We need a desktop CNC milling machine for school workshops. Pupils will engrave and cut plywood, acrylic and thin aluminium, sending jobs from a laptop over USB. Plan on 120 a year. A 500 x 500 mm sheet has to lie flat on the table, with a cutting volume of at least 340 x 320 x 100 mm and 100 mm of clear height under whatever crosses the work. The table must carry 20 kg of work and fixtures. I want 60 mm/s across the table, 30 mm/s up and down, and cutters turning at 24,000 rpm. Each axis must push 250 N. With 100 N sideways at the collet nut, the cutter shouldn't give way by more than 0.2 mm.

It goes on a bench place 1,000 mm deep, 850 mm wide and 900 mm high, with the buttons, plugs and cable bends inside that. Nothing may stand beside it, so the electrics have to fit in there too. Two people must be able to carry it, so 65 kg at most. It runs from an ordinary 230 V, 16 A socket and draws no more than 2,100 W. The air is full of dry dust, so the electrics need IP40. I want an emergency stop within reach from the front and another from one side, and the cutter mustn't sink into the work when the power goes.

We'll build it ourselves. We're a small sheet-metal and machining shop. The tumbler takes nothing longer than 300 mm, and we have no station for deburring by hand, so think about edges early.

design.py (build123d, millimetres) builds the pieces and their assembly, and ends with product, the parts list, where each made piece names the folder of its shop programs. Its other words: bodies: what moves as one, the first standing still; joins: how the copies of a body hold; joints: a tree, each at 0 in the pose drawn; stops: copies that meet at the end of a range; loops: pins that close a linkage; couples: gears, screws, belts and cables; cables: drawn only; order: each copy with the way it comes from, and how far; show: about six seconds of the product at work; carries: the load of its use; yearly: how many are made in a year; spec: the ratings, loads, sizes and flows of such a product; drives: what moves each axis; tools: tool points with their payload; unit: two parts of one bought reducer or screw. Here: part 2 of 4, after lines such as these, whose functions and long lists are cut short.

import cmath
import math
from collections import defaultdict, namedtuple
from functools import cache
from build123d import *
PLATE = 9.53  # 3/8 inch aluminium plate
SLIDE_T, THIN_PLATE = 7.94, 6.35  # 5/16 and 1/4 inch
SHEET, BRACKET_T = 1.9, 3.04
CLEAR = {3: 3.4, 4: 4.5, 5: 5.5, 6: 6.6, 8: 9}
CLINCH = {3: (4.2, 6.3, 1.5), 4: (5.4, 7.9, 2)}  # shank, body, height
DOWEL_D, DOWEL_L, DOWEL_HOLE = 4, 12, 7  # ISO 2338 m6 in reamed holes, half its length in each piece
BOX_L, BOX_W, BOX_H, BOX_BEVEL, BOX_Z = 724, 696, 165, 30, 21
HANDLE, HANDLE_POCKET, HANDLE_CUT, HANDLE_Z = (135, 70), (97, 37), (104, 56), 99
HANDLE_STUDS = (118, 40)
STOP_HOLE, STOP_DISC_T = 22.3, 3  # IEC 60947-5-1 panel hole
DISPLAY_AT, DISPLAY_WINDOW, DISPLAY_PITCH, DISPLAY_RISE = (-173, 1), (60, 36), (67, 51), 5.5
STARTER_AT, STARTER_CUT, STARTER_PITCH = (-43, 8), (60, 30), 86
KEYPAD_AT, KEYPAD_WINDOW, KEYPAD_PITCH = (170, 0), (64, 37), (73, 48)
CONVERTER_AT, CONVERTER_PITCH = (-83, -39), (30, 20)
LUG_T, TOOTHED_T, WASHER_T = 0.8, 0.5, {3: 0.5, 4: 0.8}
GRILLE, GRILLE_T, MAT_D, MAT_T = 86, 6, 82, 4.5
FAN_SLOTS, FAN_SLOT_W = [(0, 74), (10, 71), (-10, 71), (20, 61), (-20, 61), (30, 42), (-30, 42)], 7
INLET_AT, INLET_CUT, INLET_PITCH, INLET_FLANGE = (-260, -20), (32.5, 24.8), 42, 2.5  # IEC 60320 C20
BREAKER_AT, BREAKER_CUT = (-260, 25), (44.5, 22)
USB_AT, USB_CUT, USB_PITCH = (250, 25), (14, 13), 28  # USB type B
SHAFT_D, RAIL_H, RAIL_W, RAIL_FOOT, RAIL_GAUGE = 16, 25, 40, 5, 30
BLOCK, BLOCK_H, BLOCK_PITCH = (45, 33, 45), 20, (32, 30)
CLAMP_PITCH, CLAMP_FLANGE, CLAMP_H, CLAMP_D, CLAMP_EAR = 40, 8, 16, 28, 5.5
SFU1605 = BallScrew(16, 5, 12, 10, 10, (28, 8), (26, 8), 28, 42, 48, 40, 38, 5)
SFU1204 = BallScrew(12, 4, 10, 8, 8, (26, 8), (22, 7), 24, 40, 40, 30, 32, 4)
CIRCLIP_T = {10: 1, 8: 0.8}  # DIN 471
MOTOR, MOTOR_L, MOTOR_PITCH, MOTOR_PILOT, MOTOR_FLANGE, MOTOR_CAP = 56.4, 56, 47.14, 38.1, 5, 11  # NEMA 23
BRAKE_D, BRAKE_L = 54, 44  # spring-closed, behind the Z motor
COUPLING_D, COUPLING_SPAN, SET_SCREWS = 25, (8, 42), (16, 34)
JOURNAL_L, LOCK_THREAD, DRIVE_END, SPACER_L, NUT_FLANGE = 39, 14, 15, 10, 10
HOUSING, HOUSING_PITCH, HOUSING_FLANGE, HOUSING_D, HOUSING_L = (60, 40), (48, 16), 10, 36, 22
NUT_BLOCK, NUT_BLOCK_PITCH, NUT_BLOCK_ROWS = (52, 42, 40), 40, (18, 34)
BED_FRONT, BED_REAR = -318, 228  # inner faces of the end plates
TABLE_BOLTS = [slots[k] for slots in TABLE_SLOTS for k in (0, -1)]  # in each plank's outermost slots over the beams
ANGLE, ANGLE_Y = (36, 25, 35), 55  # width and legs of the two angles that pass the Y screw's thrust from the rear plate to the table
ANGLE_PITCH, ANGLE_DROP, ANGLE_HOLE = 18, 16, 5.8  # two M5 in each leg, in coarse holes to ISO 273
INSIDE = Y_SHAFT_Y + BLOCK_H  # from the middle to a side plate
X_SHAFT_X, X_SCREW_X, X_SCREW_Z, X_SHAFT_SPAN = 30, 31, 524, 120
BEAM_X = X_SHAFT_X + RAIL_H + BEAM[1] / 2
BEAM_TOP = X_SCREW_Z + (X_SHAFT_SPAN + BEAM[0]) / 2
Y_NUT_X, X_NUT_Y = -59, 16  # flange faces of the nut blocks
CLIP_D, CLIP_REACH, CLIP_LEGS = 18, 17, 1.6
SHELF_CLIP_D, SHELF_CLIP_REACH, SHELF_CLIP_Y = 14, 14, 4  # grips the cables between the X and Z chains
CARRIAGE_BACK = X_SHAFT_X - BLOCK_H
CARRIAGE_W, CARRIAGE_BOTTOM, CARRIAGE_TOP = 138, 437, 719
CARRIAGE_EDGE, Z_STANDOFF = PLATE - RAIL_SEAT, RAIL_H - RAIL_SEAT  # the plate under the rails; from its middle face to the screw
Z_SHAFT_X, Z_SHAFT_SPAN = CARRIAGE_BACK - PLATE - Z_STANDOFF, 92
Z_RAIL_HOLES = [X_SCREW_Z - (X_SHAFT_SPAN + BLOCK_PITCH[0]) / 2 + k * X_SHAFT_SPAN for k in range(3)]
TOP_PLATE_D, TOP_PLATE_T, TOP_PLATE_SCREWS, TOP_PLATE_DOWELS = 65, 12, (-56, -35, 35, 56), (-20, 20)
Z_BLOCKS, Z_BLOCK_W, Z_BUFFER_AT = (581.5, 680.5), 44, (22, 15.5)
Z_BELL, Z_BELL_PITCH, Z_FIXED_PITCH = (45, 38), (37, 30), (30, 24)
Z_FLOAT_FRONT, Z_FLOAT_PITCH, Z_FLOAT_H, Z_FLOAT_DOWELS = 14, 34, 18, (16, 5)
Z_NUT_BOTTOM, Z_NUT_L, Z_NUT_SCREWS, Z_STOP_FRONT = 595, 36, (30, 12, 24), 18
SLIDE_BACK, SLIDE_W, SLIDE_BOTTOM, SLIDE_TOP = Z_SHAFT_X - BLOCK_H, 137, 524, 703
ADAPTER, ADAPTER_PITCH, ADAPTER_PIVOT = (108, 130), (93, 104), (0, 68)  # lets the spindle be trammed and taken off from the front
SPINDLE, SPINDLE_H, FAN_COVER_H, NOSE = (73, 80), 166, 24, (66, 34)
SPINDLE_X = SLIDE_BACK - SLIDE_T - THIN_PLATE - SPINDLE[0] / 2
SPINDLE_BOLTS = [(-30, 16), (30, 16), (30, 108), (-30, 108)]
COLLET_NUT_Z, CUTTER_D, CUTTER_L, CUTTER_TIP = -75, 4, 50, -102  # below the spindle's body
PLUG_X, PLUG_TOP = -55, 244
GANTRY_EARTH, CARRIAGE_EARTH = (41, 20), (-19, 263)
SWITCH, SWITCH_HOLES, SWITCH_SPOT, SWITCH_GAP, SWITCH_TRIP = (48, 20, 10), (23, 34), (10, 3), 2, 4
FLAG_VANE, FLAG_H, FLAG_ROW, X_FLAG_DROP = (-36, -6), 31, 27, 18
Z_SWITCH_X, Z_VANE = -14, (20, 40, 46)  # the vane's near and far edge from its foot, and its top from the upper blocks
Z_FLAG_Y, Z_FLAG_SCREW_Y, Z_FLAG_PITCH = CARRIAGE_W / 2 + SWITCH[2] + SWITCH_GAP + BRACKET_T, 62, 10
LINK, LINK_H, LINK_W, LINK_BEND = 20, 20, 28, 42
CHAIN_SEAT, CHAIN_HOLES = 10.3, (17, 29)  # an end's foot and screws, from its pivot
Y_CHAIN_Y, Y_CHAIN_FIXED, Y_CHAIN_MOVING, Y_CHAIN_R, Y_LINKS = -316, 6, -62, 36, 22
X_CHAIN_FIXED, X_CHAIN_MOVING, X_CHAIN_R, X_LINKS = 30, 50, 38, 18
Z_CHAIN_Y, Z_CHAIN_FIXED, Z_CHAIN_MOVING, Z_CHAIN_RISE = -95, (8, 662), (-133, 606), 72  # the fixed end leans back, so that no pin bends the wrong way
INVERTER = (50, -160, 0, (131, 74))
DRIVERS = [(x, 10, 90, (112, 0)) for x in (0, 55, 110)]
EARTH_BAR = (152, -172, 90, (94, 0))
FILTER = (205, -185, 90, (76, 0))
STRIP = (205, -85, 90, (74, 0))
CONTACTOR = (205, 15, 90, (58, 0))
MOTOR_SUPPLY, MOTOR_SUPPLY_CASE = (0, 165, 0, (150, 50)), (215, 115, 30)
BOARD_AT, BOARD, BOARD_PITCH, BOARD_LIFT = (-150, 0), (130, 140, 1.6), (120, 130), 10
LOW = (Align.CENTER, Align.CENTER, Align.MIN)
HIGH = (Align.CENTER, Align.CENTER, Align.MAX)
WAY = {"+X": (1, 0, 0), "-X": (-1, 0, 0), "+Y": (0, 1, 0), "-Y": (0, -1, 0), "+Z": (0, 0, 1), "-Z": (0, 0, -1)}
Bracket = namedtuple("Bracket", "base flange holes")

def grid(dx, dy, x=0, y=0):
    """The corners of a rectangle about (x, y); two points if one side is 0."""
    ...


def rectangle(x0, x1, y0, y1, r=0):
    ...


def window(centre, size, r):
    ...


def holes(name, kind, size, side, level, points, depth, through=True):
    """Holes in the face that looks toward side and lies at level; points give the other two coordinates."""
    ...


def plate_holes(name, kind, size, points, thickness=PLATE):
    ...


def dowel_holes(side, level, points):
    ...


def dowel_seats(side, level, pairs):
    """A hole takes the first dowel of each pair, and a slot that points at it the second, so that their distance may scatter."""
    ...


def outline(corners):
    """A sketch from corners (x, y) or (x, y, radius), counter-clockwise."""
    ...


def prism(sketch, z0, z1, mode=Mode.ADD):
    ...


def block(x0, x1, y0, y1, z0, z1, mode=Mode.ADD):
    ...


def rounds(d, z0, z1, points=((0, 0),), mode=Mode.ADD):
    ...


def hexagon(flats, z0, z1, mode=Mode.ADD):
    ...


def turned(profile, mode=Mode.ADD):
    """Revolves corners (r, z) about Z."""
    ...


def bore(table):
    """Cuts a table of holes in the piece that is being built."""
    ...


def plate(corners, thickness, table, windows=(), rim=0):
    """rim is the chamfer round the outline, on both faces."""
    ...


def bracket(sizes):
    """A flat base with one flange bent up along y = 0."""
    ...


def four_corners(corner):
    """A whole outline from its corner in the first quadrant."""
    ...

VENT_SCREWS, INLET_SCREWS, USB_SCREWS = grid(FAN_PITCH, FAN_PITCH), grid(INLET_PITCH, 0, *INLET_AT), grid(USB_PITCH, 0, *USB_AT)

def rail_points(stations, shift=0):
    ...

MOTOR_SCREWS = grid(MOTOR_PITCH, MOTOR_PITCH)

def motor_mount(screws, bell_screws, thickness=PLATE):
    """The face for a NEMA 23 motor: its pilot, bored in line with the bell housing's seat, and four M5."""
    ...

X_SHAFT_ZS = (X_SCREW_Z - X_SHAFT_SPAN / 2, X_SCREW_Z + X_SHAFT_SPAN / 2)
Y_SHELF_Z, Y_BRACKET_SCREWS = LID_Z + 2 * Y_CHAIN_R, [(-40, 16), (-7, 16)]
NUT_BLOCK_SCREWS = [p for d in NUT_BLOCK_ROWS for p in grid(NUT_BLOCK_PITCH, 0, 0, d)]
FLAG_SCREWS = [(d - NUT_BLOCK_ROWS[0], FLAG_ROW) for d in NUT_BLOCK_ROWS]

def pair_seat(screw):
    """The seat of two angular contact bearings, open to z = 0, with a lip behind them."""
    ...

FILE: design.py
def nut_bolts(screw):
    return [(screw.pcd / 2 * math.cos(math.radians(a)), screw.pcd / 2 * math.sin(math.radians(a))) for a in (0, 45, 135, 180, 225, 315)]


def nut_seat(screw, length):
    """For a DIN 69051 flanged ball nut, whose flange lies on z = 0."""
    return [holes("ball nut", "seat", screw.nut_d, "-Z", 0, [(0, 0)], length), holes("nut screws", "tap", screw.bolt, "-Z", 0, nut_bolts(screw), 12, False)]


NUT_BLOCK_OUTLINE = window((0, 0), NUT_BLOCK[:2], 1)
NUT_BLOCK_HOLES = nut_seat(SFU1605, NUT_BLOCK[2]) + [
    holes("foot screws", "drill", CLEAR[5], "+Y", NUT_BLOCK[1] / 2, NUT_BLOCK_SCREWS, NUT_BLOCK[1]),
    holes("switch flag", "tap", 3, "+Y", NUT_BLOCK[1] / 2, [(FLAG_ROW - X_FLAG_DROP, d) for d in NUT_BLOCK_ROWS], 6, False)]


def make_nut_block():
    return plate(NUT_BLOCK_OUTLINE, NUT_BLOCK[2], NUT_BLOCK_HOLES)


# ---------------------------------------------------------------- carriage and slide

Z_BUFFERS = grid(Z_BUFFER_AT[0], 0, 0, Z_BUFFER_AT[1])
Z_FIXED_OUTLINE = rectangle(-Z_BELL[0] / 2, Z_BELL[0] / 2, -Z_BELL[1] / 2, Z_STANDOFF - 1, 1)
Z_FIXED_HOLES = pair_seat(SFU1204) + [plate_holes("housing screws", "sink", 4, grid(*Z_FIXED_PITCH), HOUSING_L)]
Z_FLOAT_OUTLINE = rectangle(-Z_BLOCK_W / 2, Z_BLOCK_W / 2, -Z_FLOAT_FRONT, Z_STANDOFF, 1)
Z_FLOAT_SCREWS, Z_FLOAT_DOWEL_POINTS = grid(Z_FLOAT_PITCH, 0, 0, Z_FLOAT_H / 2), grid(Z_FLOAT_DOWELS[0], 0, 0, Z_FLOAT_DOWELS[1])
Z_FLOAT_HOLES = [plate_holes("screw end", "drill", 17, [(0, 0)], Z_FLOAT_H),
                 holes("bearing", "seat", SFU1204.floating[0], "+Z", Z_FLOAT_H, [(0, 0)], 11, False),
                 holes("buffers", "tap", 4, "+Z", Z_FLOAT_H, Z_BUFFERS, 8, False),
                 holes("foot screws", "drill", CLEAR[5], "+Y", Z_STANDOFF, Z_FLOAT_SCREWS, Z_FLOAT_FRONT + Z_STANDOFF),
                 *dowel_seats("+Y", Z_STANDOFF, [Z_FLOAT_DOWEL_POINTS])]
Z_NUT_OUTLINE = rectangle(-Z_BLOCK_W / 2, Z_BLOCK_W / 2, -BLOCK_H, Z_STANDOFF - 1, 1)
Z_NUT_HOLES = nut_seat(SFU1204, Z_NUT_L) + [holes("buffers", "tap", 4, "+Z", Z_NUT_L, Z_BUFFERS, 8, False),
                                            holes("foot screws", "tap", 5, "-Y", -BLOCK_H, grid(*Z_NUT_SCREWS[:2], 0, Z_NUT_SCREWS[2]), 11, False)]
Z_STOP_OUTLINE = rectangle(-Z_BLOCK_W / 2, Z_BLOCK_W / 2, -Z_STOP_FRONT, Z_STANDOFF - 1, 3)
Z_STOP_HOLES = [plate_holes("ball screw", "drill", SFU1204.d + 4, [(0, 0)], THIN_PLATE), holes("nut screws", "cone", 4, "-Z", 0, nut_bolts(SFU1204), THIN_PLATE)]


def make_z_fixed_block():
    return plate(Z_FIXED_OUTLINE, HOUSING_L, Z_FIXED_HOLES)


def make_z_stop_plate():
    """Lies under the ball nut's flange, and gives the lower buffers a flat face."""
    return plate(Z_STOP_OUTLINE, THIN_PLATE, Z_STOP_HOLES)


def make_z_floating_block():
    return plate(Z_FLOAT_OUTLINE, Z_FLOAT_H, Z_FLOAT_HOLES)


def make_z_nut_block():
    return plate(Z_NUT_OUTLINE, Z_NUT_L, Z_NUT_HOLES)


# Carriage plate, seen from the front, from its lower edge. The lower Z rail screws go on into the X blocks.
Z_SHAFT_YS = (-Z_SHAFT_SPAN / 2, Z_SHAFT_SPAN / 2)
CARRIAGE_OUTLINE = rectangle(-CARRIAGE_W / 2, CARRIAGE_W / 2, 0, CARRIAGE_TOP - CARRIAGE_BOTTOM)
X_SHELF_Z, X_BRACKET_SCREWS = BEAM_TOP + 2 * X_CHAIN_R, [(-21, 22), (-4, 22)]
Z_ANCHOR_ZS = (664, 678)  # screws of the Z chain's bracket, in the right edge


def rail_row(z):
    return [p for u in Z_SHAFT_YS for p in grid(RAIL_GAUGE, 0, u, z - CARRIAGE_BOTTOM)]


CARRIAGE_SHARED = rail_row(Z_RAIL_HOLES[0]) + rail_row(Z_RAIL_HOLES[1])
CARRIAGE_SUNK = [p for z in X_SHAFT_ZS for p in rail_row(z + BLOCK_PITCH[0] / 2)]
CARRIAGE_NUT_SCREWS = [(-X_NUT_Y - d, X_SCREW_Z + u - CARRIAGE_BOTTOM) for u, d in NUT_BLOCK_SCREWS]
CARRIAGE_DOWELS = [(u, CARRIAGE_EDGE / 2) for u in TOP_PLATE_DOWELS]
RAIL_SHOULDER = (Z_SHAFT_SPAN - RAIL_W) / 2
CARRIAGE_HOLES = [
    plate_holes("rail screws", "drill", CLEAR[5], CARRIAGE_SHARED, CARRIAGE_EDGE),
    plate_holes("block screws", "sink", 5, CARRIAGE_SUNK, CARRIAGE_EDGE),
    plate_holes("upper rail and nut block screws", "tap", 5, rail_row(Z_RAIL_HOLES[2]) + CARRIAGE_NUT_SCREWS, CARRIAGE_EDGE),
    plate_holes("floating block", "tap", 5, Z_FLOAT_SCREWS),
    dowel_holes("+Z", PLATE, Z_FLOAT_DOWEL_POINTS),
    plate_holes("chain bracket and earth", "tap", 4, [(u, X_SHELF_Z - v - CARRIAGE_BOTTOM) for u, v in X_BRACKET_SCREWS] + [CARRIAGE_EARTH]),
    holes("motor plate screws", "tap", 5, "+Y", CARRIAGE_TOP - CARRIAGE_BOTTOM, [(u, CARRIAGE_EDGE / 2) for u in TOP_PLATE_SCREWS], 10.5, False),
    dowel_holes("+Y", CARRIAGE_TOP - CARRIAGE_BOTTOM, CARRIAGE_DOWELS),
    holes("Z chain bracket", "tap", 4, "+X", CARRIAGE_W / 2, [(z - CARRIAGE_BOTTOM, CARRIAGE_EDGE / 2) for z in Z_ANCHOR_ZS], 8.5, False),
]


def make_carriage_plate():
    with BuildPart() as piece:
        prism(outline(CARRIAGE_OUTLINE), 0, PLATE)
        for side in (-1, 1):
            block(side * RAIL_SHOULDER, side * CARRIAGE_W / 2, 0, CARRIAGE_TOP - CARRIAGE_BOTTOM, CARRIAGE_EDGE, PLATE, Mode.SUBTRACT)
        bore(CARRIAGE_HOLES)
    return piece.part


# Z motor plate, from the Z screw's axis
TOP_OUTLINE = rectangle(Z_STANDOFF + PLATE - TOP_PLATE_D, Z_STANDOFF + PLATE, -CARRIAGE_W / 2, CARRIAGE_W / 2, 2)
TOP_SCREWS, TOP_DOWELS = ([(RAIL_H + CARRIAGE_EDGE / 2, y) for y in ys] for ys in (TOP_PLATE_SCREWS, TOP_PLATE_DOWELS))
TOP_HOLES = motor_mount(MOTOR_SCREWS, grid(*Z_BELL_PITCH[::-1]), TOP_PLATE_T) + [
    plate_holes("shafts", "drill", SHAFT_D + 0.5, grid(0, Z_SHAFT_SPAN), TOP_PLATE_T),
    plate_holes("carriage screws", "drill", CLEAR[5], TOP_SCREWS, TOP_PLATE_T),
    *dowel_seats("-Z", 0, [TOP_DOWELS]),
    plate_holes("clamp screws", "tap", 5, grid(CLAMP_PITCH, Z_SHAFT_SPAN), TOP_PLATE_T),
    holes("home switch", "tap", 3, "+Y", CARRIAGE_W / 2, [(Z_SWITCH_X - Z_SHAFT_X - d, TOP_PLATE_T / 2) for d in SWITCH_HOLES], 6.5, False)]


def make_z_motor_plate():
    return plate(TOP_OUTLINE, TOP_PLATE_T, TOP_HOLES)


SLIDE_OUTLINE = rectangle(-SLIDE_W / 2, SLIDE_W / 2, 0, SLIDE_TOP - SLIDE_BOTTOM, 2)
SLIDE_SUNK = [p for u in Z_SHAFT_YS for z in Z_BLOCKS for p in grid(*BLOCK_PITCH, u, z - SLIDE_BOTTOM)]
SLIDE_SUNK += grid(*Z_NUT_SCREWS[:2], 0, Z_NUT_BOTTOM + Z_NUT_SCREWS[2] - SLIDE_BOTTOM)
SLIDE_FLAG_SCREWS = grid(0, Z_FLAG_PITCH, -Z_FLAG_SCREW_Y, Z_BLOCKS[1] - SLIDE_BOTTOM)
ADAPTER_OUTLINE, ADAPTER_SCREWS = rectangle(-ADAPTER[0] / 2, ADAPTER[0] / 2, 0, ADAPTER[1], 2), grid(*ADAPTER_PITCH, *ADAPTER_PIVOT)
SLIDE_HOLES = [plate_holes("block screws", "sink", 5, SLIDE_SUNK, SLIDE_T), plate_holes("adapter screws", "tap", 6, ADAPTER_SCREWS, SLIDE_T),
               plate_holes("pivot", "dowel", DOWEL_D, [ADAPTER_PIVOT], SLIDE_T),
               plate_holes("switch flag", "tap", 3, SLIDE_FLAG_SCREWS, SLIDE_T)]
ADAPTER_HOLES = [holes(name, kind, size, "-Z", 0, points, THIN_PLATE) for name, kind, size, points in (
    ("spindle screws", "cone", 6, SPINDLE_BOLTS), ("slide screws", "drill", CLEAR[6], ADAPTER_SCREWS), ("pivot", "dowel", DOWEL_D, [ADAPTER_PIVOT]))]


def make_spindle_plate():
    return plate(SLIDE_OUTLINE, SLIDE_T, SLIDE_HOLES)


def make_spindle_adapter():
    return plate(ADAPTER_OUTLINE, THIN_PLATE, ADAPTER_HOLES)


def chain_taps(points):
    return holes("chain end", "tap", 3, "-Y", 0, points, BRACKET_T)


FLAG = Bracket([(FLAG_VANE[1], FLAG_ROW - 5, 2), (22, FLAG_ROW - 5, 2), (22, FLAG_ROW + 5, 2), (-22, FLAG_ROW + 5, 2), (FLAG_VANE[0], 14, 2)], (*FLAG_VANE, FLAG_H),
               [plate_holes("screws", "drill", CLEAR[3], FLAG_SCREWS, BRACKET_T)])
# The Z flag's flange is its foot on the spindle plate; its base is the vane, which rises behind the foot.
Z_FLAG_SCREWS = grid(Z_FLAG_PITCH, 0, 0, Z_FLAG_Y - Z_FLAG_SCREW_Y)
Z_FLAG = Bracket([(10, Z_VANE[0], 2), (-10, Z_VANE[1], 2), (-Z_VANE[2], Z_VANE[1], 2), (-Z_VANE[2], Z_VANE[0], 2), (-10, Z_VANE[0], 2)], (-10, 10, 28),
                 [holes("screws", "drill", CLEAR[3], "-Y", 0, Z_FLAG_SCREWS, BRACKET_T)])
Y_BRACKET = Bracket([(-2, 23, 2), (-45, 23, 2)], (-45, -2, 33), [
    plate_holes("screws", "drill", CLEAR[4], Y_BRACKET_SCREWS, BRACKET_T), chain_taps([(-d, -Y_CHAIN_Y - INSIDE - PLATE) for d in CHAIN_HOLES])])
X_BRACKET = Bracket([(3, 30, 2), (-39, 30, 2)], (-39, 3, 76), [
    plate_holes("screws", "drill", CLEAR[4], X_BRACKET_SCREWS, BRACKET_T),
    holes("cable clip", "tap", 4, "-Y", 0, [(-SHELF_CLIP_Y, BEAM_X - SHELF_CLIP_REACH - CARRIAGE_BACK)], BRACKET_T),
    chain_taps([(d - X_CHAIN_MOVING, BEAM_X - CARRIAGE_BACK) for d in CHAIN_HOLES])])
# The Z chain's bracket has its X along the chain's fixed end, which sits inside the flange.
Z_ANCHOR_SCREWS = [(p.real, p.imag + CHAIN_SEAT + BRACKET_T) for z in Z_ANCHOR_ZS
                   for p in [(complex(CARRIAGE_BACK - CARRIAGE_EDGE / 2, z) - complex(*Z_CHAIN_FIXED)) / cmath.rect(1, math.radians(Z_CHAIN_RISE))]]
Z_ANCHOR = Bracket([(-11, 10, 2), (21, 10, 2), (21, 28, 2), (-35, 17, 2)], (-35, -11, 40), [
    plate_holes("screws", "drill", CLEAR[4], Z_ANCHOR_SCREWS, BRACKET_T), chain_taps([(-d, -Z_CHAIN_Y - CARRIAGE_W / 2) for d in CHAIN_HOLES])])
Z_BRACKET_X, Z_BRACKET_SCREWS = Z_CHAIN_MOVING[0] + CHAIN_SEAT, [(23, 16), (23, 27)]
Z_BRACKET = Bracket([(35, 34, 2), (11, 34, 2)], (11, 35, 69), [
    plate_holes("screws", "drill", CLEAR[4], Z_BRACKET_SCREWS, BRACKET_T), chain_taps([(d, -Z_CHAIN_Y - SPINDLE[1] / 2) for d in CHAIN_HOLES])])
# A table angle's base lies on the rear plate, its flange under the rear plank.
ANGLE_SCREWS, ANGLE_BOLTS = grid(ANGLE_PITCH, 0, 0, ANGLE_DROP), grid(ANGLE_PITCH, 0, 0, BED_REAR - TABLE_BOLTS[-1])
TABLE_ANGLE = Bracket([(ANGLE[0] / 2, ANGLE[1], 2), (-ANGLE[0] / 2, ANGLE[1], 2)], (-ANGLE[0] / 2, ANGLE[0] / 2, ANGLE[2]), [
    plate_holes("plate screws", "drill", ANGLE_HOLE, ANGLE_SCREWS, BRACKET_T), holes("table screws", "drill", ANGLE_HOLE, "-Y", 0, ANGLE_BOLTS, BRACKET_T)])


def make_home_flag():
    return bracket(FLAG)


def make_z_flag():
    return bracket(Z_FLAG)


def make_z_chain_bracket():
    return bracket(Z_ANCHOR)


def make_gantry_bracket():
    return bracket(Y_BRACKET)


def make_carriage_bracket():
    return bracket(X_BRACKET)


def make_spindle_bracket():
    return bracket(Z_BRACKET)


def make_table_angle():
    return bracket(TABLE_ANGLE)


# ---------------------------------------------------------------- bought: fasteners

KEY = {3: 2.5, 4: 3, 5: 4, 6: 5}
CAP_HEAD = {3: 5.5, 4: 7, 5: 8.5, 6: 10}
BUTTON_HEAD = {3: 5.7, 4: 7.6, 5: 9.5, 6: 10.5}
NUTS = {3: (5.5, 2.4), 4: (7, 3.2), 10: (16, 5), 12: (18, 6)}  # M10 and M12 are thin


def shank(d, length):
    return [(0, -length), (0.38 * d, -length), (d / 2, 0.12 * d - length), (d / 2, 0)]


def make_cap_screw(d, length):
    r = CAP_HEAD[d] / 2
    with BuildPart() as screw:
        turned(shank(d, length) + [(r, 0), (r, 0.9 * d), (0.9 * r, d), (0, d)])
        hexagon(KEY[d], 0.45 * d, d, Mode.SUBTRACT)
    return screw.part


def make_button_screw(d, length):
    r, h = BUTTON_HEAD[d] / 2, 0.55 * d
    with BuildPart() as screw:
        with BuildSketch(Plane.XZ):
            with BuildLine():
                Polyline((0.4 * r, h), (0, h), *shank(d, length), (r, 0), (r, 0.15 * h))
                ThreePointArc((r, 0.15 * h), (0.75 * r, 0.65 * h), (0.4 * r, h))
            make_face()
        revolve(axis=Axis.Z)
        hexagon(KEY.get(d - 1, 2), 0.35 * h, h, Mode.SUBTRACT)
    return screw.part


def make_countersunk_screw(d, length):
    with BuildPart() as screw:
        turned(shank(d, length)[:-1] + [(d / 2, -0.62 * d), (1.12 * d, 0), (0, 0)])
        hexagon(KEY[d - 1], -0.4 * d, 0, Mode.SUBTRACT)
    return screw.part


def make_tapping_screw():
    with BuildPart() as screw:
        turned([(0, -13), (0.35, -13), (1.75, -10.2), (1.75, 0), (3.3, 0), (3.3, 1.7), (2.25, 2.9), (0, 2.9)])
        hexagon(2.5, 1.2, 2.9, Mode.SUBTRACT)
    return screw.part


def make_dowel():
    with BuildPart() as pin:
        rounds(DOWEL_D, 0, DOWEL_L)
        chamfer(pin.edges().filter_by(GeomType.CIRCLE), 0.4)
    return pin.part


def make_set_screw(d, length):
    with BuildPart() as screw:
        turned(shank(d, length) + [(0, 0)])
        hexagon(d / 2, -d / 2, 0, Mode.SUBTRACT)
    return screw.part


def nut_blank(flats, height):
    hexagon(flats, 0, height)
    edge = 0.06 * flats
    turned([(0, 0), (flats / 2, 0), (0.58 * flats, edge), (0.58 * flats, height - edge), (flats / 2, height), (0, height)], Mode.INTERSECT)


def make_nut(d):
    with BuildPart() as nut:
        nut_blank(*NUTS[d])
        Hole(d / 2)
    return nut.part


def make_dome_nut():
    with BuildPart() as nut:
        nut_blank(13, 6.4)
        turned([(0, 6.4), (6.15, 6.4), (6.15, 16, 6), (0, 16)])
        rounds(8, 0, 9.6, mode=Mode.SUBTRACT)
    return nut.part


def ring(outside, inside, z0, z1):
    with BuildPart() as piece:
        rounds(outside, z0, z1)
        rounds(inside, z0, z1, mode=Mode.SUBTRACT)
    return piece.part


def make_lid_washer():
    return ring(24, 8.4, 0, 2)


def make_washer_m3():
    return ring(7, 3.2, 0, WASHER_T[3])


def make_washer_m4():
    return ring(9, 4.3, 0, WASHER_T[4])


def make_toothed_washer():
    with BuildPart() as washer:
        add(ring(8, 4.3, 0, TOOTHED_T))
        with PolarLocations(4, 8):
            Box(1.8, 1, 2, mode=Mode.SUBTRACT)
    return washer.part


def make_clinch_nut(d):
    neck, body, height = CLINCH[d]
    with BuildPart() as nut:
        rounds(body, 0, height)
        rounds(neck, -0.9, 0)
        Hole(d / 2)
    return nut.part


def make_board_standoff():
    with BuildPart() as standoff:
        hexagon(5.5, 0, BOARD_LIFT)
        rounds(3, -6, 0)
        rounds(3, BOARD_LIFT - 6, BOARD_LIFT, mode=Mode.SUBTRACT)
    return standoff.part


def make_hammer_nut():
    with BuildPart() as nut:
        extrude(Plane.YZ * outline([(-5, 0), (-5, -2.1), (-4, -3.1), (4, -3.1), (5, -2.1), (5, 0)]), amount=2.9, both=True)
        prism(outline([(-2.9, -2.9, 2.6), (2.9, -2.9), (2.9, 2.9, 2.6), (-2.9, 2.9)]), 0, 1.3)
        Hole(2.5)
    return nut.part


def make_circlip(shaft):
    r = shaft / 2 - 0.2
    with BuildPart() as clip:
        with BuildSketch():
            with Locations((0, 0.3)):
                Circle(r + 1.4)
            Rectangle(8, r + 3.2, align=(Align.CENTER, Align.MAX))
            Circle(r + 3.2, mode=Mode.INTERSECT)
            Circle(r, mode=Mode.SUBTRACT)
            Rectangle(2, 2 * shaft, align=(Align.CENTER, Align.MAX), mode=Mode.SUBTRACT)
            with Locations(*grid(5, 0, 0, -r - 1.1)):
                Circle(0.7, mode=Mode.SUBTRACT)
        extrude(amount=CIRCLIP_T[shaft])
    return clip.part


def make_buffer(d, height, stud):
    with BuildPart() as buffer:
        turned([(0, -6), (stud / 2, -6), (stud / 2, 0), (d / 2, 0), (d / 2, height, 1), (0, height)])
    return buffer.part


FOOT_BALL = [(0, 2), (4, 2), (5.5, 4), (5.5, 6), (4.5, 8)]


def make_foot_pad():
    with BuildPart() as pad:
        turned([(0, 0), (19, 0), (19, 4, 1.5), (10, 8), *FOOT_BALL[::-1]])
    return pad.part


def make_foot_stud():
    with BuildPart() as stud:
        turned([*FOOT_BALL, (4.5, 13), (0, 13)])
        hexagon(15, 13, BOX_Z)
        rounds(8, BOX_Z, BOX_Z + 20)
    return stud.part


def barbs(half_height, length):
    """Snap barbs above and below a body, which catch behind the wall."""
    barb = [(half_height - 0.5, -SHEET - 0.3), (half_height + 0.9, -SHEET - 0.3), (half_height - 0.5, -9)]
    for side in (-1, 1):
        extrude(Plane.YZ * outline([(side * y, z) for y, z in barb]), amount=length / 2, both=True)


def make_handle():
    (w, h), (a, b) = HANDLE_POCKET, (HANDLE_CUT[0] / 2 - 0.2, HANDLE_CUT[1] / 2 - 0.2)
    with BuildPart() as handle:
        prism(outline(window((0, 0), HANDLE, 5)), 0, 5)
        chamfer(handle.edges().group_by(Axis.Z)[-1], 3.5)
        prism(outline(rectangle(-a, a, -b, b, 2)), -24, 0)
        rounds(4, -8, 0, grid(*HANDLE_STUDS))
        prism(outline(window((0, 0), (w, h), 3)), -22, 5, Mode.SUBTRACT)
        prism(outline(rectangle(-w / 2, w / 2, 2 - b, b - 2, 3)), -22, -1, Mode.SUBTRACT)  # the fingers hook behind the rim
    return handle.part


# ---------------------------------------------------------------- bought: guides and drives


def make_rail_shaft(length):
    with BuildPart() as shaft:
        Cylinder(SHAFT_D / 2, length)
        chamfer(shaft.edges().filter_by(GeomType.CIRCLE), 0.8)
    return shaft.part


def make_rail_support(length, stations):
    half = [(RAIL_W / 2, -RAIL_H), (RAIL_W / 2, RAIL_FOOT - RAIL_H), (9.25, RAIL_FOOT - RAIL_H), (4, -10), (4, -5)]
    with BuildPart() as support:
        prism(outline(half + [(-x, y) for x, y in reversed(half)]), -length / 2, length / 2)
        Cylinder(SHAFT_D / 2, length, mode=Mode.SUBTRACT)
        bore([holes("screws", "drill", CLEAR[5], "+Y", RAIL_FOOT - RAIL_H, rail_points(stations), RAIL_FOOT)])
    return support.part


def block_mouth():
    """The 80 degree opening that clears the rail's support."""
    half = 20 * math.tan(math.radians(40))
    prism(outline([(0, 0), (-half, -20), (half, -20)]), -BLOCK[2], BLOCK[2], Mode.SUBTRACT)


def make_guide_block():
    w, h, length = BLOCK
    with BuildPart() as housing:
        prism(outline(rectangle(-w / 2, w / 2, BLOCK_H - h, BLOCK_H, 0.8)), -length / 2, length / 2)
        Cylinder(14, length - 3, mode=Mode.SUBTRACT)
        Hole(12.5)  # retaining rings
        block_mouth()
        bore([holes("screws", "drill", 5, "+Y", BLOCK_H, grid(*BLOCK_PITCH), 12),
              *[holes("preload screw", "drill", 4, side, WAY[side][0] * w / 2, [(-2, 0)], 3) for side in ("+X", "-X")]])
    return housing.part


def make_guide_bush():
    with BuildPart() as bush:
        Cylinder(14, BLOCK[2] - 3)
        Hole(SHAFT_D / 2 + 0.02)
        block_mouth()
    return bush.part


def make_ball_screw(screw, thread):
    """The fixed bearings' shoulder lies on z = 0, the drive end below it."""
    r, j, e, t = screw.d / 2, screw.journal / 2, screw.drive / 2, screw.tail / 2
    low, groove = -JOURNAL_L - DRIVE_END, thread + screw.floating[1]
    past = groove + CIRCLIP_T[screw.tail] + 0.1
    with BuildPart() as shaft:
        turned([(0, low), (e - 0.5, low), (e, low + 0.5), (e, -JOURNAL_L), (j, -JOURNAL_L), (j, 0), (r, 0), (r, thread), (t, thread), (t, groove),
                (t - 0.2, groove), (t - 0.2, past), (t, past), (t, groove + 2.5), (t - 0.5, groove + 3), (0, groove + 3)])
        block(-e, e, e - 0.5, e, low, low + 12, Mode.SUBTRACT)  # flat for the set screw
    return shaft.part


def make_ball_nut(screw):
    length, r = screw.nut_l - NUT_FLANGE, screw.nut_d / 2 - 0.02
    with BuildPart() as nut:
        turned([(screw.d / 2, -NUT_FLANGE), (screw.flange / 2, -NUT_FLANGE), (screw.flange / 2, 0), (r, 0), (r, length - 0.8), (r - 0.8, length), (screw.d / 2, length)])
        Box(2 * screw.flange, screw.flats, 2 * screw.nut_l, mode=Mode.INTERSECT)
        rounds(CLEAR[screw.bolt], -NUT_FLANGE, 0, nut_bolts(screw), Mode.SUBTRACT)
    return nut.part


def make_inner_ring(inside, outside, width):
    return ring(inside + 0.32 * (outside - inside), inside, 0, width)


def make_outer_ring(inside, outside, width):
    return ring(outside, inside + 0.32 * (outside - inside) + 0.6, 0, width)


def make_coupling(drive_end):
    z0, z1 = COUPLING_SPAN
    middle, r = (z0 + z1) / 2, COUPLING_D / 2
    with BuildPart() as coupling:
        turned([(4, z0), (r - 0.5, z0), (r, z0 + 0.5), (r, z1 - 0.5), (r - 0.5, z1), (drive_end / 2, z1), (drive_end / 2, middle + 3), (6, middle + 3), (6, middle - 3), (4, middle - 3)])
        for k, side in enumerate((1, -1, 1, -1)):  # the slits that let it flex
            block(-r, r, -8 * side, r * side, middle - 3.4 + 2 * k, middle - 2.6 + 2 * k, Mode.SUBTRACT)
        bore([holes("set screws", "tap", 4, "+Y", r, [(0, z) for z in SET_SCREWS], r)])
    return coupling.part


def motor_section():
    """A stepper's square, with its corners cut away for the screw heads."""
    a, c = MOTOR / 2, MOTOR_PITCH / 2 - 4.9
    return outline([(x, y, 4 if abs(x) == abs(y) else 0) for x, y in four_corners([(a, c), (c, c), (c, a)])])


def make_stepper_flange():
    with BuildPart() as flange:
        prism(outline(window((0, 0), (MOTOR, MOTOR), 4)), -MOTOR_FLANGE, 0)
        rounds(MOTOR_PILOT, 0, 1.6)
        Hole(4.1)
        rounds(5.1, -MOTOR_FLANGE, 0, MOTOR_SCREWS, Mode.SUBTRACT)
    return flange.part


def make_stepper_stator():
    with BuildPart() as stator:
        prism(motor_section(), MOTOR_CAP - MOTOR_L, -MOTOR_FLANGE)
        Hole(15.2)
    return stator.part


def make_stepper_cap():
    with BuildPart() as cap:
        prism(motor_section(), -MOTOR_L, MOTOR_CAP - MOTOR_L)
        chamfer(cap.edges().group_by(Axis.Z)[0], 0.8)
        rounds(8.2, -MOTOR_L, 0, mode=Mode.SUBTRACT)
        block(-5, 5, -MOTOR / 2 - 3, -MOTOR / 2, 1.5 - MOTOR_L, MOTOR_CAP - MOTOR_L - 0.5)  # cable outlet
    return cap.part


def make_brake_motor_cap():
    """A stepper's cap with the brake behind it, which is round to let a key pass to the motor's screws."""
    with BuildPart() as cap:
        add(make_stepper_cap())
        rounds(BRAKE_D, -MOTOR_L - BRAKE_L, -MOTOR_L)
        chamfer(cap.edges().sort_by(Axis.Z)[0], 1)
    return cap.part


def make_stepper_rotor():
    with BuildPart() as rotor:
        turned([(0, 4 - MOTOR_L), (4, 4 - MOTOR_L), (4, -44), (15, -44), (15, -6), (4, -6), (4, 20.5), (3.5, 21), (0, 21)])
        block(-4, 4, 3.5, 4, 6, 21, Mode.SUBTRACT)
    return rotor.part


def spindle_section():
    a, b = SPINDLE[0] / 2, SPINDLE[1] / 2
    return outline([(-a + 5, -b), (a, -b), (a, b), (-a + 5, b), (-a, b - 5), (-a, -b + 5)])

SPINDLE_SIDE_TAPS = [(Z_BRACKET_X + v - SPINDLE_X, Z_CHAIN_MOVING[1] - u - SLIDE_BOTTOM) for u, v in Z_BRACKET_SCREWS]  # ordered with the spindle


def make_spindle_body():
    a, b = SPINDLE[0] / 2, SPINDLE[1] / 2
    with BuildPart() as body:
        prism(spindle_section(), 0, SPINDLE_H)
        rounds(36, 0, SPINDLE_H - 10, mode=Mode.SUBTRACT)
        for side in ("+Y", "-Y"):  # the foot's crease and its spare holes
            y = WAY[side][1] * b
            block(11, 13, y - 1, y + 1, 0, SPINDLE_H, Mode.SUBTRACT)
            bore([holes("side mount", "seat", 6, side, y, [(21.5, 30 + 35 * k) for k in range(4)], 5)])
        bore([holes("foot", "drill", 6, "+X", a, SPINDLE_BOLTS, 13), holes("chain bracket", "drill", 4, "-Y", -b, SPINDLE_SIDE_TAPS, 8)])
        block(-a - 0.6, -a, -24, 24, 85, 115)  # rating plate
    return body.part


def make_spindle_fan_cover():
    top = SPINDLE_H + FAN_COVER_H
    with BuildPart() as cover:
        prism(spindle_section(), SPINDLE_H, top)
        chamfer(cover.edges().group_by(Axis.Z)[-1], 1.5)
        rounds(66, SPINDLE_H, top - 2, mode=Mode.SUBTRACT)
        with BuildSketch(Plane.XY.offset(top)):
            with PolarLocations(21, 12):
                SlotOverall(20, 4)
        extrude(amount=-2, mode=Mode.SUBTRACT)
    return cover.part


def make_spindle_nose():
    r, h = NOSE[0] / 2, NOSE[1]
    with BuildPart() as nose:
        turned([(12.6, -h), (r - 3, -h), (r, 3 - h), (r, 0), (12.6, 0)])
    return nose.part


COLLET_CONE = [(10, COLLET_NUT_Z + 8), (10 - 24 * math.tan(math.radians(8)), COLLET_NUT_Z + 32)]  # ER20, DIN 6499


def make_spindle_rotor():
    with BuildPart() as rotor:
        turned([COLLET_CONE[0], (12.5, COLLET_CONE[0][1]), (12.5, 20), (17.7, 20), (17.7, 130), (8, 130), (8, 150), (0, 150), (0, COLLET_CONE[1][1] + 3),
                (COLLET_CONE[1][0], COLLET_CONE[1][1] + 3), COLLET_CONE[1]])
        for side in (-1, 1):  # spanner flats
            block(10.5 * side, 13 * side, -13, 13, -48, -37, Mode.SUBTRACT)
    return rotor.part


def make_collet():
    z, grip = COLLET_NUT_Z, CUTTER_D / 2 - 0.01
    with BuildPart() as collet:
        turned([(grip, z + 0.5), (8, z + 0.5), (10, z + 4), *COLLET_CONE, (grip, COLLET_CONE[1][1])])
        block(-11, 11, -0.2, 0.2, z, z + 27, Mode.SUBTRACT)
        block(-0.2, 0.2, -11, 11, z + 5, z + 33, Mode.SUBTRACT)
    return collet.part


def make_collet_nut():
    z = COLLET_NUT_Z
    with BuildPart() as nut:
        hexagon(30, z, z + 10)
        rounds(34, z + 10, z + 23)
        turned([(8, z), (14, z), (17, z + 2), (17, z + 22), (16, z + 23), (12.5, z + 23), (12.5, z + 4), (10, z + 4), (8, z + 0.5)], Mode.INTERSECT)
    return nut.part


def make_cutter():
    """A half-round engraving cutter."""
    with BuildPart() as cutter:
        turned([(0, CUTTER_TIP), (0.2, CUTTER_TIP), (CUTTER_D / 2, CUTTER_TIP + 6.7), (CUTTER_D / 2, CUTTER_TIP + CUTTER_L), (0, CUTTER_TIP + CUTTER_L)])
        block(-CUTTER_D, CUTTER_D, -CUTTER_D, 0, CUTTER_TIP, CUTTER_TIP + 10, Mode.SUBTRACT)
    return cutter.part


def make_spindle_socket():
    side = outline([(PLUG_X - 14, 124, 10), (-SPINDLE[0] / 2, 124), (-SPINDLE[0] / 2, 152), (PLUG_X + 14, 152), (PLUG_X + 14, 168), (PLUG_X - 14, 168)])
    with BuildPart() as socket:
        extrude(Plane.XZ * side, amount=14, both=True)
        block(PLUG_X - 10.5, PLUG_X + 10.5, -10.5, 10.5, 158, 168, Mode.SUBTRACT)
        block(-SPINDLE[0] / 2 - 3, -SPINDLE[0] / 2, -20, 20, 124, 152)
    return socket.part


def make_spindle_plug():
    with BuildPart() as plug:
        prism(outline(window((PLUG_X, 0), (26, 26), 4)), 168, 214)
        chamfer(plug.edges().group_by(Axis.Z)[-1], 2)
        block(PLUG_X - 10.4, PLUG_X + 10.4, -10.4, 10.4, 159, 168)
    return plug.part


def make_spindle_plug_gland():
    with BuildPart() as gland:
        rounds(20, 214, 220, [(PLUG_X, 0)])
        rounds(16, 220, PLUG_TOP, [(PLUG_X, 0)])
        fillet(gland.edges().sort_by(Axis.Z)[-1], 3.5)
    return gland.part


def make_plug_tie():
    """Ties the spindle's cable back to the plug's gland."""
    with BuildPart() as tie:
        with BuildSketch():
            with Locations((18.5, 0)):
                SlotCenterToCenter(37, 18.2)
                SlotCenterToCenter(37, 16, mode=Mode.SUBTRACT)
            with Locations((-10.6, 0)):
                Rectangle(4.4, 6)
        extrude(amount=3.6)
    return tie.part


def make_spindle_socket_lever():
    with BuildPart() as lever:
        extrude(Plane.XZ * outline([(PLUG_X - 3, 160), (PLUG_X + 3, 160), (PLUG_X + 3, 174), (PLUG_X - 20, 186), (PLUG_X - 20, 178)]), amount=15, both=True)
        block(PLUG_X - 19, PLUG_X + 4, -14, 14, 159, 187, Mode.SUBTRACT)
    return lever.part


# ---------------------------------------------------------------- bought: cable ways

CHEEK, LOBE_R, PIN_D = 2, 9, 5


def cheeks(sketch, outer):
    """Both side plates of a chain piece, in its outer or inner layer."""
    y = LINK_W / 2 - (0.5 if outer else 1.5) * CHEEK
    for side in (-1, 1):
        extrude(Plane.XZ.offset(side * y) * sketch, amount=CHEEK / 2, both=True)


def chain_pins(x):
    with Locations(*[(x, side * (LINK_W / 2 - CHEEK), 0) for side in (-1, 1)]):
        Cylinder(PIN_D / 2, 2 * CHEEK - 0.4, rotation=(90, 0, 0))


def chain_eye():
    Cylinder(PIN_D / 2 + 0.1, LINK_W, rotation=(90, 0, 0), mode=Mode.SUBTRACT)
    Cylinder(LOBE_R + 0.3, LINK_W - 2 * CHEEK + 0.2, rotation=(90, 0, 0), mode=Mode.SUBTRACT)


def link_cheek(lobe, hollow):
    h, lean, gap = LINK_H / 2, LINK_H / 2 * math.tan(math.radians(LINK_BEND / 2)), 0.5  # the gap gives the links some play at their stops
    with BuildSketch() as cheek:
        Polygon((gap, -h), (LINK - gap, -h), (LINK - gap, 0), (LINK - gap - lean, h), (gap + lean, h), (gap, 0), align=None)
        with Locations((lobe, 0)):
            Circle(LOBE_R)
        with Locations((hollow, 0)):
            Circle(LOBE_R + 0.3, mode=Mode.SUBTRACT)
    return cheek.sketch


def make_chain_link():
    """Eyes at the origin, pins one pitch along X; it bends toward +Z only."""
    w, h = LINK_W / 2 - 2 * CHEEK, LINK_H / 2
    with BuildPart() as link:
        cheeks(link_cheek(0, LINK), True)
        cheeks(link_cheek(LINK, 0), False)
        chain_pins(LINK)
        chain_eye()
        block(2.5, LINK - 2.5, 0.1 - w, w - 0.1, -h, 1.8 - h)
        for z in (-h, h - 1.8):
            block(7, LINK - 7, -w, w, z, z + 1.8)
    return link.part


def chain_end(way):
    """An end bracket that runs from its pivot along way * X, with its foot toward way * Z."""
    w = LINK_W / 2 - (0 if way > 0 else CHEEK)
    with BuildSketch() as cheek:
        Circle(LOBE_R)
        Polygon(*[(way * x, way * z) for x, z in ((0, -4), (12, -4), (12, -9), (34, -9), (34, 9), (12, 9), (12, 4), (0, 4))], align=None)
    with BuildPart() as end:
        cheeks(cheek.sketch, way > 0)
        block(12 * way, 34 * way, -w, w, (CHAIN_SEAT - 2) * way, CHAIN_SEAT * way)
        rounds(CLEAR[3], -LINK_H, LINK_H, [(way * d, 0) for d in CHAIN_HOLES], Mode.SUBTRACT)
        if way > 0:
            chain_eye()
        else:
            chain_pins(0)
    return end.part


def make_chain_pin_end():
    return chain_end(-1)


def make_chain_eye_end():
    return chain_end(1)


def p_clip(inside, wall, width, reach, hole):
    """The screw stands at the origin, the loop lies along Y at x = reach."""
    r = inside / 2 + wall
    with BuildPart() as clip:
        prism(outline([(-width / 2, -width / 2, 0.4 * width), (reach, -width / 2), (reach, width / 2), (-width / 2, width / 2, 0.4 * width)]), 0, CLIP_LEGS)
        with Locations((reach, 0, r + 0.1)):
            Cylinder(r, width, rotation=(90, 0, 0))
            Cylinder(inside / 2, width, rotation=(90, 0, 0), mode=Mode.SUBTRACT)
        rounds(hole, 0, CLIP_LEGS, mode=Mode.SUBTRACT)
    return clip.part


def make_bundle_clip():
    return p_clip(CLIP_D, 1, 12, CLIP_REACH, 5.3)


def make_shelf_clip():
    return p_clip(SHELF_CLIP_D, 1, 12, SHELF_CLIP_REACH, 4.3)


def make_wire_clip():
    return p_clip(5, 1, 9, 9, 4.3)


def tie_loop():
    Cylinder(CLIP_D / 2 + 0.1, 3.6, rotation=(90, 0, 0))
    block(-3, 3, -2.8, 2.8, CLIP_D / 2 - 0.8, CLIP_D / 2 + 3.5)
    Cylinder(CLIP_D / 2 - 1, 8, rotation=(90, 0, 0), mode=Mode.SUBTRACT)


def make_cable_tie():
    with BuildPart() as tie:
        tie_loop()
    return tie.part


def make_tie_mount():
    with BuildPart() as mount:
        block(-10, 10, -10, 10, -CHAIN_SEAT, 1.5 - CHAIN_SEAT)
        tie_loop()
    return mount.part


def make_panel_nut(size):
    with BuildPart() as nut:
        hexagon(size + 3, -SHEET - 3.5, -SHEET)
        Hole(size / 2)
    return nut.part


def make_earth_lug():
    with BuildPart() as terminal:
        rounds(8, 0, LUG_T)
        block(0, 10, -2, 2, 0, LUG_T)
        with Locations((14, 0, 2.3)):
            Cylinder(2.2, 10, rotation=(0, 90, 0))
        Hole(2.15)
    return terminal.part


# ---------------------------------------------------------------- bought: electrics
# What lies inside the control box and on its rear panel has catalogue sizes


def row(count, pitch, x=0, y=0, along_y=False):
    steps = [(k - (count - 1) / 2) * pitch for k in range(count)]
    return [(x, y + s) if along_y else (x + s, y) for s in steps]


def make_home_switch():
    """It senses upward, through the round spot near its nose; its screws lie on y = 0."""
    length, width, height = SWITCH
    with BuildPart() as switch:
        prism(outline(window((length / 2, SWITCH_SPOT[1]), (length, width), 1)), 0, height)
        rounds(12, height - 0.2, height, [SWITCH_SPOT], Mode.SUBTRACT)
        with Locations(*[(x, 0, height) for x in SWITCH_HOLES]):
            CounterBoreHole(1.6, 3, 3)
    return switch.part


def make_stop_disc():
    with BuildPart() as disc:
        turned([(11.1, 0), (30, 0), (30, STOP_DISC_T, 2), (11.1, STOP_DISC_T)])
    return disc.part


def make_stop_body():
    with BuildPart() as body:
        turned([(0, -10), (11, -10), (11, STOP_DISC_T), (14.75, STOP_DISC_T), (14.75, 10, 1), (9.1, 10), (9.1, 2), (0, 2)])
    return body.part


def make_stop_head():
    with BuildPart() as head:
        turned([(0, 7), (9, 7), (9, 15), (20, 15, 1), (20, 28, 4), (0, 29.5)])
    return head.part


def make_stop_nut():
    with BuildPart() as nut:
        rounds(29, -SHEET - 6, -SHEET)
        with PolarLocations(14.5, 12):
            Hole(1.4)
        Hole(11)
    return nut.part


def make_stop_contacts():
    with BuildPart() as contacts:
        prism(outline(window((0, 0), (29.5, 29.5), 2)), -16, -10)
        with Locations(*[(x, 0, -30) for x in (-5, 5)]):
            Box(9.7, 38, 28)
        rounds(5.5, -45.5, -44, grid(10, 28))
    return contacts.part


def panel_module(size, depth, screws, thread, rise=0):
    """A body 6 behind the panel, on four threaded bosses."""
    prism(outline(window((0, rise), size, 2)), -depth, -6)
    rounds(thread + 3.5, -6, 0, screws)
    rounds(thread, -10, 0, screws, Mode.SUBTRACT)


def make_display():
    with BuildPart() as display:
        panel_module((76, 60), 14, grid(*DISPLAY_PITCH, 0, DISPLAY_RISE), 3, DISPLAY_RISE)
        prism(outline(window((0, 0), [s - 1 for s in DISPLAY_WINDOW], 1)), -6, SHEET - 0.7)
    return display.part


def make_keypad():
    with BuildPart() as keypad:
        panel_module((82, 57), 20, grid(*KEYPAD_PITCH), 4)
        prism(outline(window((0, 0), [s - 1 for s in KEYPAD_WINDOW], 1)), -6, 2.5)
        block(-28, 10, 5, 15, 2, 2.5, Mode.SUBTRACT)  # frequency read-out
        rounds(11, 2.5, 12, [(21, 9)])  # speed knob
    return keypad.part


def make_keypad_keys():
    with BuildPart() as keys:
        block(-29, 11, -16, 2, 2.5, 2.7)
        with Locations((-9, -7, 2.7)), GridLocations(13.5, 9, 3, 2):
            Box(10, 6.5, 1.3, align=LOW)
    return keys.part


def make_keypad_stop_key():
    with BuildPart() as key:
        prism(outline(window((21, -10), (13, 9), 1.5)), 2.5, 4)
    return key.part


def make_converter():
    with BuildPart() as converter:
        panel_module((38, 28), 18, grid(*CONVERTER_PITCH), 3)
    return converter.part


def make_starter():
    with BuildPart() as starter:
        prism(outline(window((0, 0), (STARTER_PITCH + 12, 38), 6)), 0, 3)
        prism(outline(window((0, 0), (68, 34), 3)), 3, 8)
        prism(outline(window((0, 0), [s - 1 for s in STARTER_CUT], 1)), -42, 0)
        for x in (-14, 14):  # start and stop buttons
            prism(outline(window((x, 0), (20, 18), 2)), 8, 13)
        with Locations((0, 0, -42)), GridLocations(30, 14, 2, 2):
            Box(6.3, 0.8, 8, align=HIGH)
        rounds(CLEAR[4], 0, 3, grid(STARTER_PITCH, 0), Mode.SUBTRACT)
    return starter.part


def make_starter_cover():
    with BuildPart() as cover:
        prism(outline(window((0, 0), (64, 30), 5)), 8, 18)
        fillet(cover.edges().group_by(Axis.Z)[-1], 3)
        prism(outline(window((0, 0), (60, 26), 3)), 8, 16, Mode.SUBTRACT)
    return cover.part


def foot_plate(size, pitch):
    prism(outline(window((0, 0), size, 2)), 0, 3)
    rounds(CLEAR[4], 0, 3, grid(*pitch), Mode.SUBTRACT)


def make_inverter():
    with BuildPart() as inverter:
        foot_plate((142, 85), INVERTER[3])
        block(-59, 59, -42.5, 42.5, 3, 70)
        block(-40, 36, -42.5, 42.5, 70, 113)
        with Locations((0, 0, 22)), GridLocations(0, 8, 1, 9):  # air channels of the heat sink
            Box(118, 5, 32, mode=Mode.SUBTRACT)
        rounds(7, 70, 73, row(7, 10, 48, along_y=True))  # L, N, PE, U, V, W, PE
        rounds(3.5, 70, 73, row(10, 6, -50, along_y=True))  # control and keypad
    return inverter.part


def make_driver():
    with BuildPart() as driver:
        foot_plate((118, 34), DRIVERS[0][3])
        block(-50, 50, -17, 17, 3, 66)
        with Locations((0, 14, 36)), GridLocations(8, 0, 12, 1):
            Box(5, 6, 60, mode=Mode.SUBTRACT)
    return driver.part


def make_driver_terminals():
    with BuildPart() as terminals:
        block(-43, 43, -10, 2, 66, 68)
        for x in (-26, 26):
            block(x - 16, x + 16, -10, 2, 68, 78)
            rounds(3, 75, 78, row(6, 5.08, x, -7), Mode.SUBTRACT)
    return terminals.part


def make_contactor():
    with BuildPart() as contactor:
        foot_plate((68, 40), CONTACTOR[3])
        block(-22.5, 22.5, -29, 29, 3, 42)
        block(-22.5, 22.5, -14, 14, 42, 57)
        rounds(6, 42, 44, row(5, 8.6, 0, -22) + row(5, 8.6, 0, 22))
    return contactor.part


def make_mains_filter():
    with BuildPart() as can:
        foot_plate((86, 24), FILTER[3])
        prism(outline(window((0, 0), (62, 46), 4)), 0, 30)
    return can.part


def make_filter_terminals():
    with BuildPart() as terminals:
        block(-28, 28, -18, 18, 30, 31)
        for x in (-23, 23):
            block(x - 5, x + 5, -18, 18, 31, 36)
        rounds(6, 36, 38, grid(46, 24) + [(-23, 0)])
    return terminals.part


def make_terminal_strip():
    with BuildPart() as strip:
        foot_plate((84, 22), STRIP[3])
        block(-30, 30, -11, 11, 3, 12)
        with Locations((0, 0, 12)), GridLocations(9.5, 0, 7, 1):
            Box(1.5, 22, 6, align=LOW)
        rounds(6, 12, 14, row(6, 9.5, 0, -6) + row(6, 9.5, 0, 6))
    return strip.part


EARTH_WAYS = row(12, 6.5)


def make_earth_bar():
    with BuildPart() as bar:
        foot_plate((104, 10), EARTH_BAR[3])
        block(-40, 40, -4, 4, 3, 12)
        rounds(5, 12, 14, EARTH_WAYS)
    return bar.part


MOTOR_SUPPLY_POLES = row(9, 9.5, MOTOR_SUPPLY_CASE[0] / 2 - 8, along_y=True)


def make_motor_supply():
    """An enclosed switching supply with its terminals at +X; a screw may enter its base by 4."""
    length, width, height = MOTOR_SUPPLY_CASE
    with BuildPart() as supply:
        block(-length / 2, length / 2 - 17, -width / 2, width / 2, 0, height)
        block(length / 2 - 17, length / 2, -width / 2, width / 2, 0, 6)
        with Locations((-8, 0, height)), GridLocations(9, 0, 17, 1):
            Box(4, 0.7 * width, 2, mode=Mode.SUBTRACT)
        rounds(4, 0, 4, grid(*MOTOR_SUPPLY[3]), Mode.SUBTRACT)
    return supply.part


def make_motor_supply_terminals():
    x = MOTOR_SUPPLY_POLES[0][0]
    with BuildPart() as terminals:
        block(x - 7, x + 7, -43, 43, 6, 16)
        rounds(6.5, 16, 18.5, MOTOR_SUPPLY_POLES)
    return terminals.part


# The 24 V control supply
PSU_L = 78  # length
PSU_W = 51  # width
PSU_H = 28  # height
PSU_HOLES = [[-27.5, 0], [27.5, 0]]  # threaded holes in the base, x and y
PSU_THREAD = 3  # their thread
PSU_SCREW_IN = 2  # how deep a screw may enter the base
PSU_ENDS = 5  # screw terminals
PSU_PITCH = 7.62  # terminals, centre to centre
PSU_STEP = 14  # length of the terminals' end
PSU_VENTS = [6, 4]  # ventilation holes along and across
PSU_VENT_X = -7.0  # middle of the ventilation holes
PSU_FAN = []  # fan diameter; none if it cools by itself


def make_psu_supply():
    edge = PSU_L / 2 - PSU_STEP  # the cover ends here, the terminals begin
    side = -PSU_W / 2 + 3 + PSU_ENDS * PSU_PITCH / 2  # middle of the terminals
    low = Align.CENTER, Align.CENTER, Align.MIN
    with BuildPart() as supply:
        with Locations((-PSU_STEP / 2, 0, 0)):
            Box(PSU_L - PSU_STEP, PSU_W, PSU_H, align=low)
        Box(PSU_L, PSU_W, 1.5, align=low)
        with Locations((edge + PSU_STEP / 2 - 1, side, 0)):
            Box(PSU_STEP - 2, PSU_ENDS * PSU_PITCH + 1.5, PSU_H - 13, align=low)
        with Locations(*[(edge + PSU_STEP / 2 - 1, side + (k - PSU_ENDS / 2) * PSU_PITCH, 0) for k in range(PSU_ENDS + 1)]):
            Box(PSU_STEP - 2, 1.5, PSU_H - 5, align=low)
        with Locations(*[(edge + PSU_STEP / 2, side + (k + 0.5 - PSU_ENDS / 2) * PSU_PITCH, PSU_H - 13) for k in range(PSU_ENDS)]):
            Cylinder(PSU_PITCH * 0.35, 2.5, align=low)  # terminal screws
        with Locations(*[(edge + PSU_STEP / 2, side + (k + 0.5 - PSU_ENDS / 2) * PSU_PITCH, PSU_H - 10.5) for k in range(PSU_ENDS)]):
            Box(PSU_PITCH * 0.6, 1, 1.6, mode=Mode.SUBTRACT)
        with Locations(Location((edge, PSU_W / 2 - 5, PSU_H / 2), (0, 90, 0))):
            Cylinder(2.5, 4, align=low)  # trims the output voltage
        with Locations((PSU_VENT_X, 0, PSU_H)):
            with GridLocations(8, 8, *PSU_VENTS):
                Cylinder(2.5, 2, mode=Mode.SUBTRACT)
        for fan in PSU_FAN:
            with BuildSketch(Plane.XY.offset(PSU_H)):
                with Locations((-PSU_L / 2 + fan / 2 + 8, 0)):
                    for r in (1, 0.78, 0.56):
                        Circle(r * fan / 2)
                        Circle(r * fan / 2 - 4, mode=Mode.SUBTRACT)
                    Rectangle(fan, 3, mode=Mode.SUBTRACT)
                    Rectangle(3, fan, mode=Mode.SUBTRACT)
            extrude(amount=-1, mode=Mode.SUBTRACT)
        with Locations(*[(x, y, 0) for x, y in PSU_HOLES]):
            Cylinder(PSU_THREAD / 2, PSU_SCREW_IN, align=low, mode=Mode.SUBTRACT)
    return supply.part


def make_psu_terminal_cover():
    edge = PSU_L / 2 - PSU_STEP
    with BuildPart() as cover:
        with Locations((edge + 0.3, -PSU_W / 2 + 3 + PSU_ENDS * PSU_PITCH / 2, PSU_H - 0.5)):
            Box(PSU_STEP - 0.3, PSU_ENDS * PSU_PITCH + 1.5, 1.2, align=(Align.MIN, Align.CENTER, Align.MAX))
        with Locations((PSU_L / 2, -PSU_W / 2 + 3 + PSU_ENDS * PSU_PITCH / 2, PSU_H - 0.5)):
            Box(1.2, PSU_ENDS * PSU_PITCH + 1.5, 7, align=(Align.MAX, Align.CENTER, Align.MAX))
    return cover.part


def make_fan_frame():
    with BuildPart() as frame:
        for z in (0, 21):
            prism(outline(window((0, 0), (80, 80), 4)), z, z + 4)
        rounds(79.6, 0, 25)
        Hole(38.2)
        rounds(35, 0, 3)
        with PolarLocations(28, 4):
            Box(23, 4, 3, align=LOW)
        rounds(4.3, 0, 25, VENT_SCREWS, Mode.SUBTRACT)
    return frame.part


def make_fan_rotor():
    with BuildPart() as rotor:
        rounds(35, 3.2, 24)
        with Locations((0, 0, 14)), PolarLocations(25, 7):
            Box(21, 22, 1.2, rotation=(40, 0, 0))
    return rotor.part


def make_filter_grille():
    with BuildPart() as grille:
        prism(outline(window((0, 0), (GRILLE, GRILLE), 5)), 0, GRILLE_T)
        rounds(MAT_D, 0, MAT_T, mode=Mode.SUBTRACT)
        for rise, length in FAN_SLOTS:
            prism(outline(window((0, rise), (length, FAN_SLOT_W), 3)), 0, GRILLE_T, Mode.SUBTRACT)
        rounds(CLEAR[4], 0, GRILLE_T, VENT_SCREWS, Mode.SUBTRACT)
    return grille.part


def make_filter_mat():
    with BuildPart() as mat:
        rounds(MAT_D, 0, MAT_T)
    return mat.part


INLET_MOUTH, INLET_TABS = (29, 21, 18), [(6.5, -4), (-6.5, -4), (0, 4)]  # live, neutral, earth
BREAKER_TABS = grid(28, 11)


def make_mains_inlet():
    with BuildPart() as inlet:
        prism(outline(window((0, 0), (INLET_PITCH + 10, 30), 4)), 0, INLET_FLANGE)
        prism(outline(window((0, 0), [s - 0.5 for s in INLET_CUT], 2)), -24, 0)
        prism(outline(window((0, 0), INLET_MOUTH[:2], 3)), -INLET_MOUTH[2], INLET_FLANGE, Mode.SUBTRACT)
        with Locations(*[(x, y, -24) for x, y in INLET_TABS]):
            Box(6.3, 0.8, 8, align=HIGH)
        rounds(CLEAR[3], 0, INLET_FLANGE, grid(INLET_PITCH, 0), Mode.SUBTRACT)
    return inlet.part


def make_main_breaker():
    with BuildPart() as breaker:
        prism(outline(window((0, 0), [s + 5 for s in BREAKER_CUT], 2)), 0, 3)
        prism(outline(window((0, 0), [s - 0.4 for s in BREAKER_CUT], 1.5)), -36, 0)
        barbs(BREAKER_CUT[1] / 2 - 0.2, 20)
        extrude(Plane.XZ * outline([(-15, 3), (15, 3), (15, 10), (0, 5.5), (-15, 4)]), amount=8, both=True)  # rocker
        with Locations(*[(x, y, -36) for x, y in BREAKER_TABS]):
            Box(0.8, 6.3, 9, align=HIGH)
    return breaker.part


def make_fuse_holder():
    with BuildPart() as holder:
        turned([(0, -30), (5, -30), (5, -10), (6, -10), (6, 0), (7.5, 0), (7.5, 3), (5.5, 3), (5.5, 10, 1), (0, 10)])
        with Locations(*[(x, y, -30) for x, y in grid(6, 0)]):
            Box(0.5, 4.8, 7, align=HIGH)
    return holder.part


def make_cord_connector():
    with BuildPart() as connector:
        prism(outline(window((0, 0), (INLET_MOUTH[0] + 0.04, INLET_MOUTH[1]), 3)), -INLET_MOUTH[2], 30)
        rounds(13, 30, 45)
    return connector.part


def make_cord_plug():
    with BuildPart() as plug:
        turned([(0, 0), (6, 0), (7, 18), (18.5, 32), (18.5, 50), (0, 50)])
        rounds(4.8, 50, 69, grid(19, 0))
    return plug.part


def make_usb_socket():
    with BuildPart() as socket:
        prism(outline(window((0, 0), (USB_PITCH + 9, 16), 4)), -8, 0)
        block(-9, 9, -8, 8, -30, -8)
        block(-4.2, 4.2, -3.9, 3.9, -9, 0, Mode.SUBTRACT)
        rounds(3, -7, 0, grid(USB_PITCH, 0), Mode.SUBTRACT)
    return socket.part


SOCKET_BACK, SOCKET_MOUTH, PLUG_TAIL = 16, 7, 22


def contact_circle(d, count):
    return [(0.2 * d * math.cos(2 * math.pi * k / count), 0.2 * d * math.sin(2 * math.pi * k / count)) for k in range(count)]


def make_round_socket(d, count, live=False):
    """A circular panel socket, threaded behind its flange for the nut and before it for the plug's ring; one that is live has no bare pins."""
    r = d / 2
    with BuildPart() as socket:
        turned([(0, -12), (r, -12), (r, 0), (r + 1.5, 0), (r + 1.5, 2), (r, 2), (r, SOCKET_MOUTH), (r - 1.4, SOCKET_MOUTH), (r - 1.4, -2), (0, -2)])
        rounds(1, -SOCKET_BACK, -12 if live else 5, contact_circle(d, count))
        if live:
            rounds(2, -9, -2, contact_circle(d, count), Mode.SUBTRACT)
        block(-0.6, 0.6, r - 2.2, r - 1, -2, 5)  # key
    return socket.part
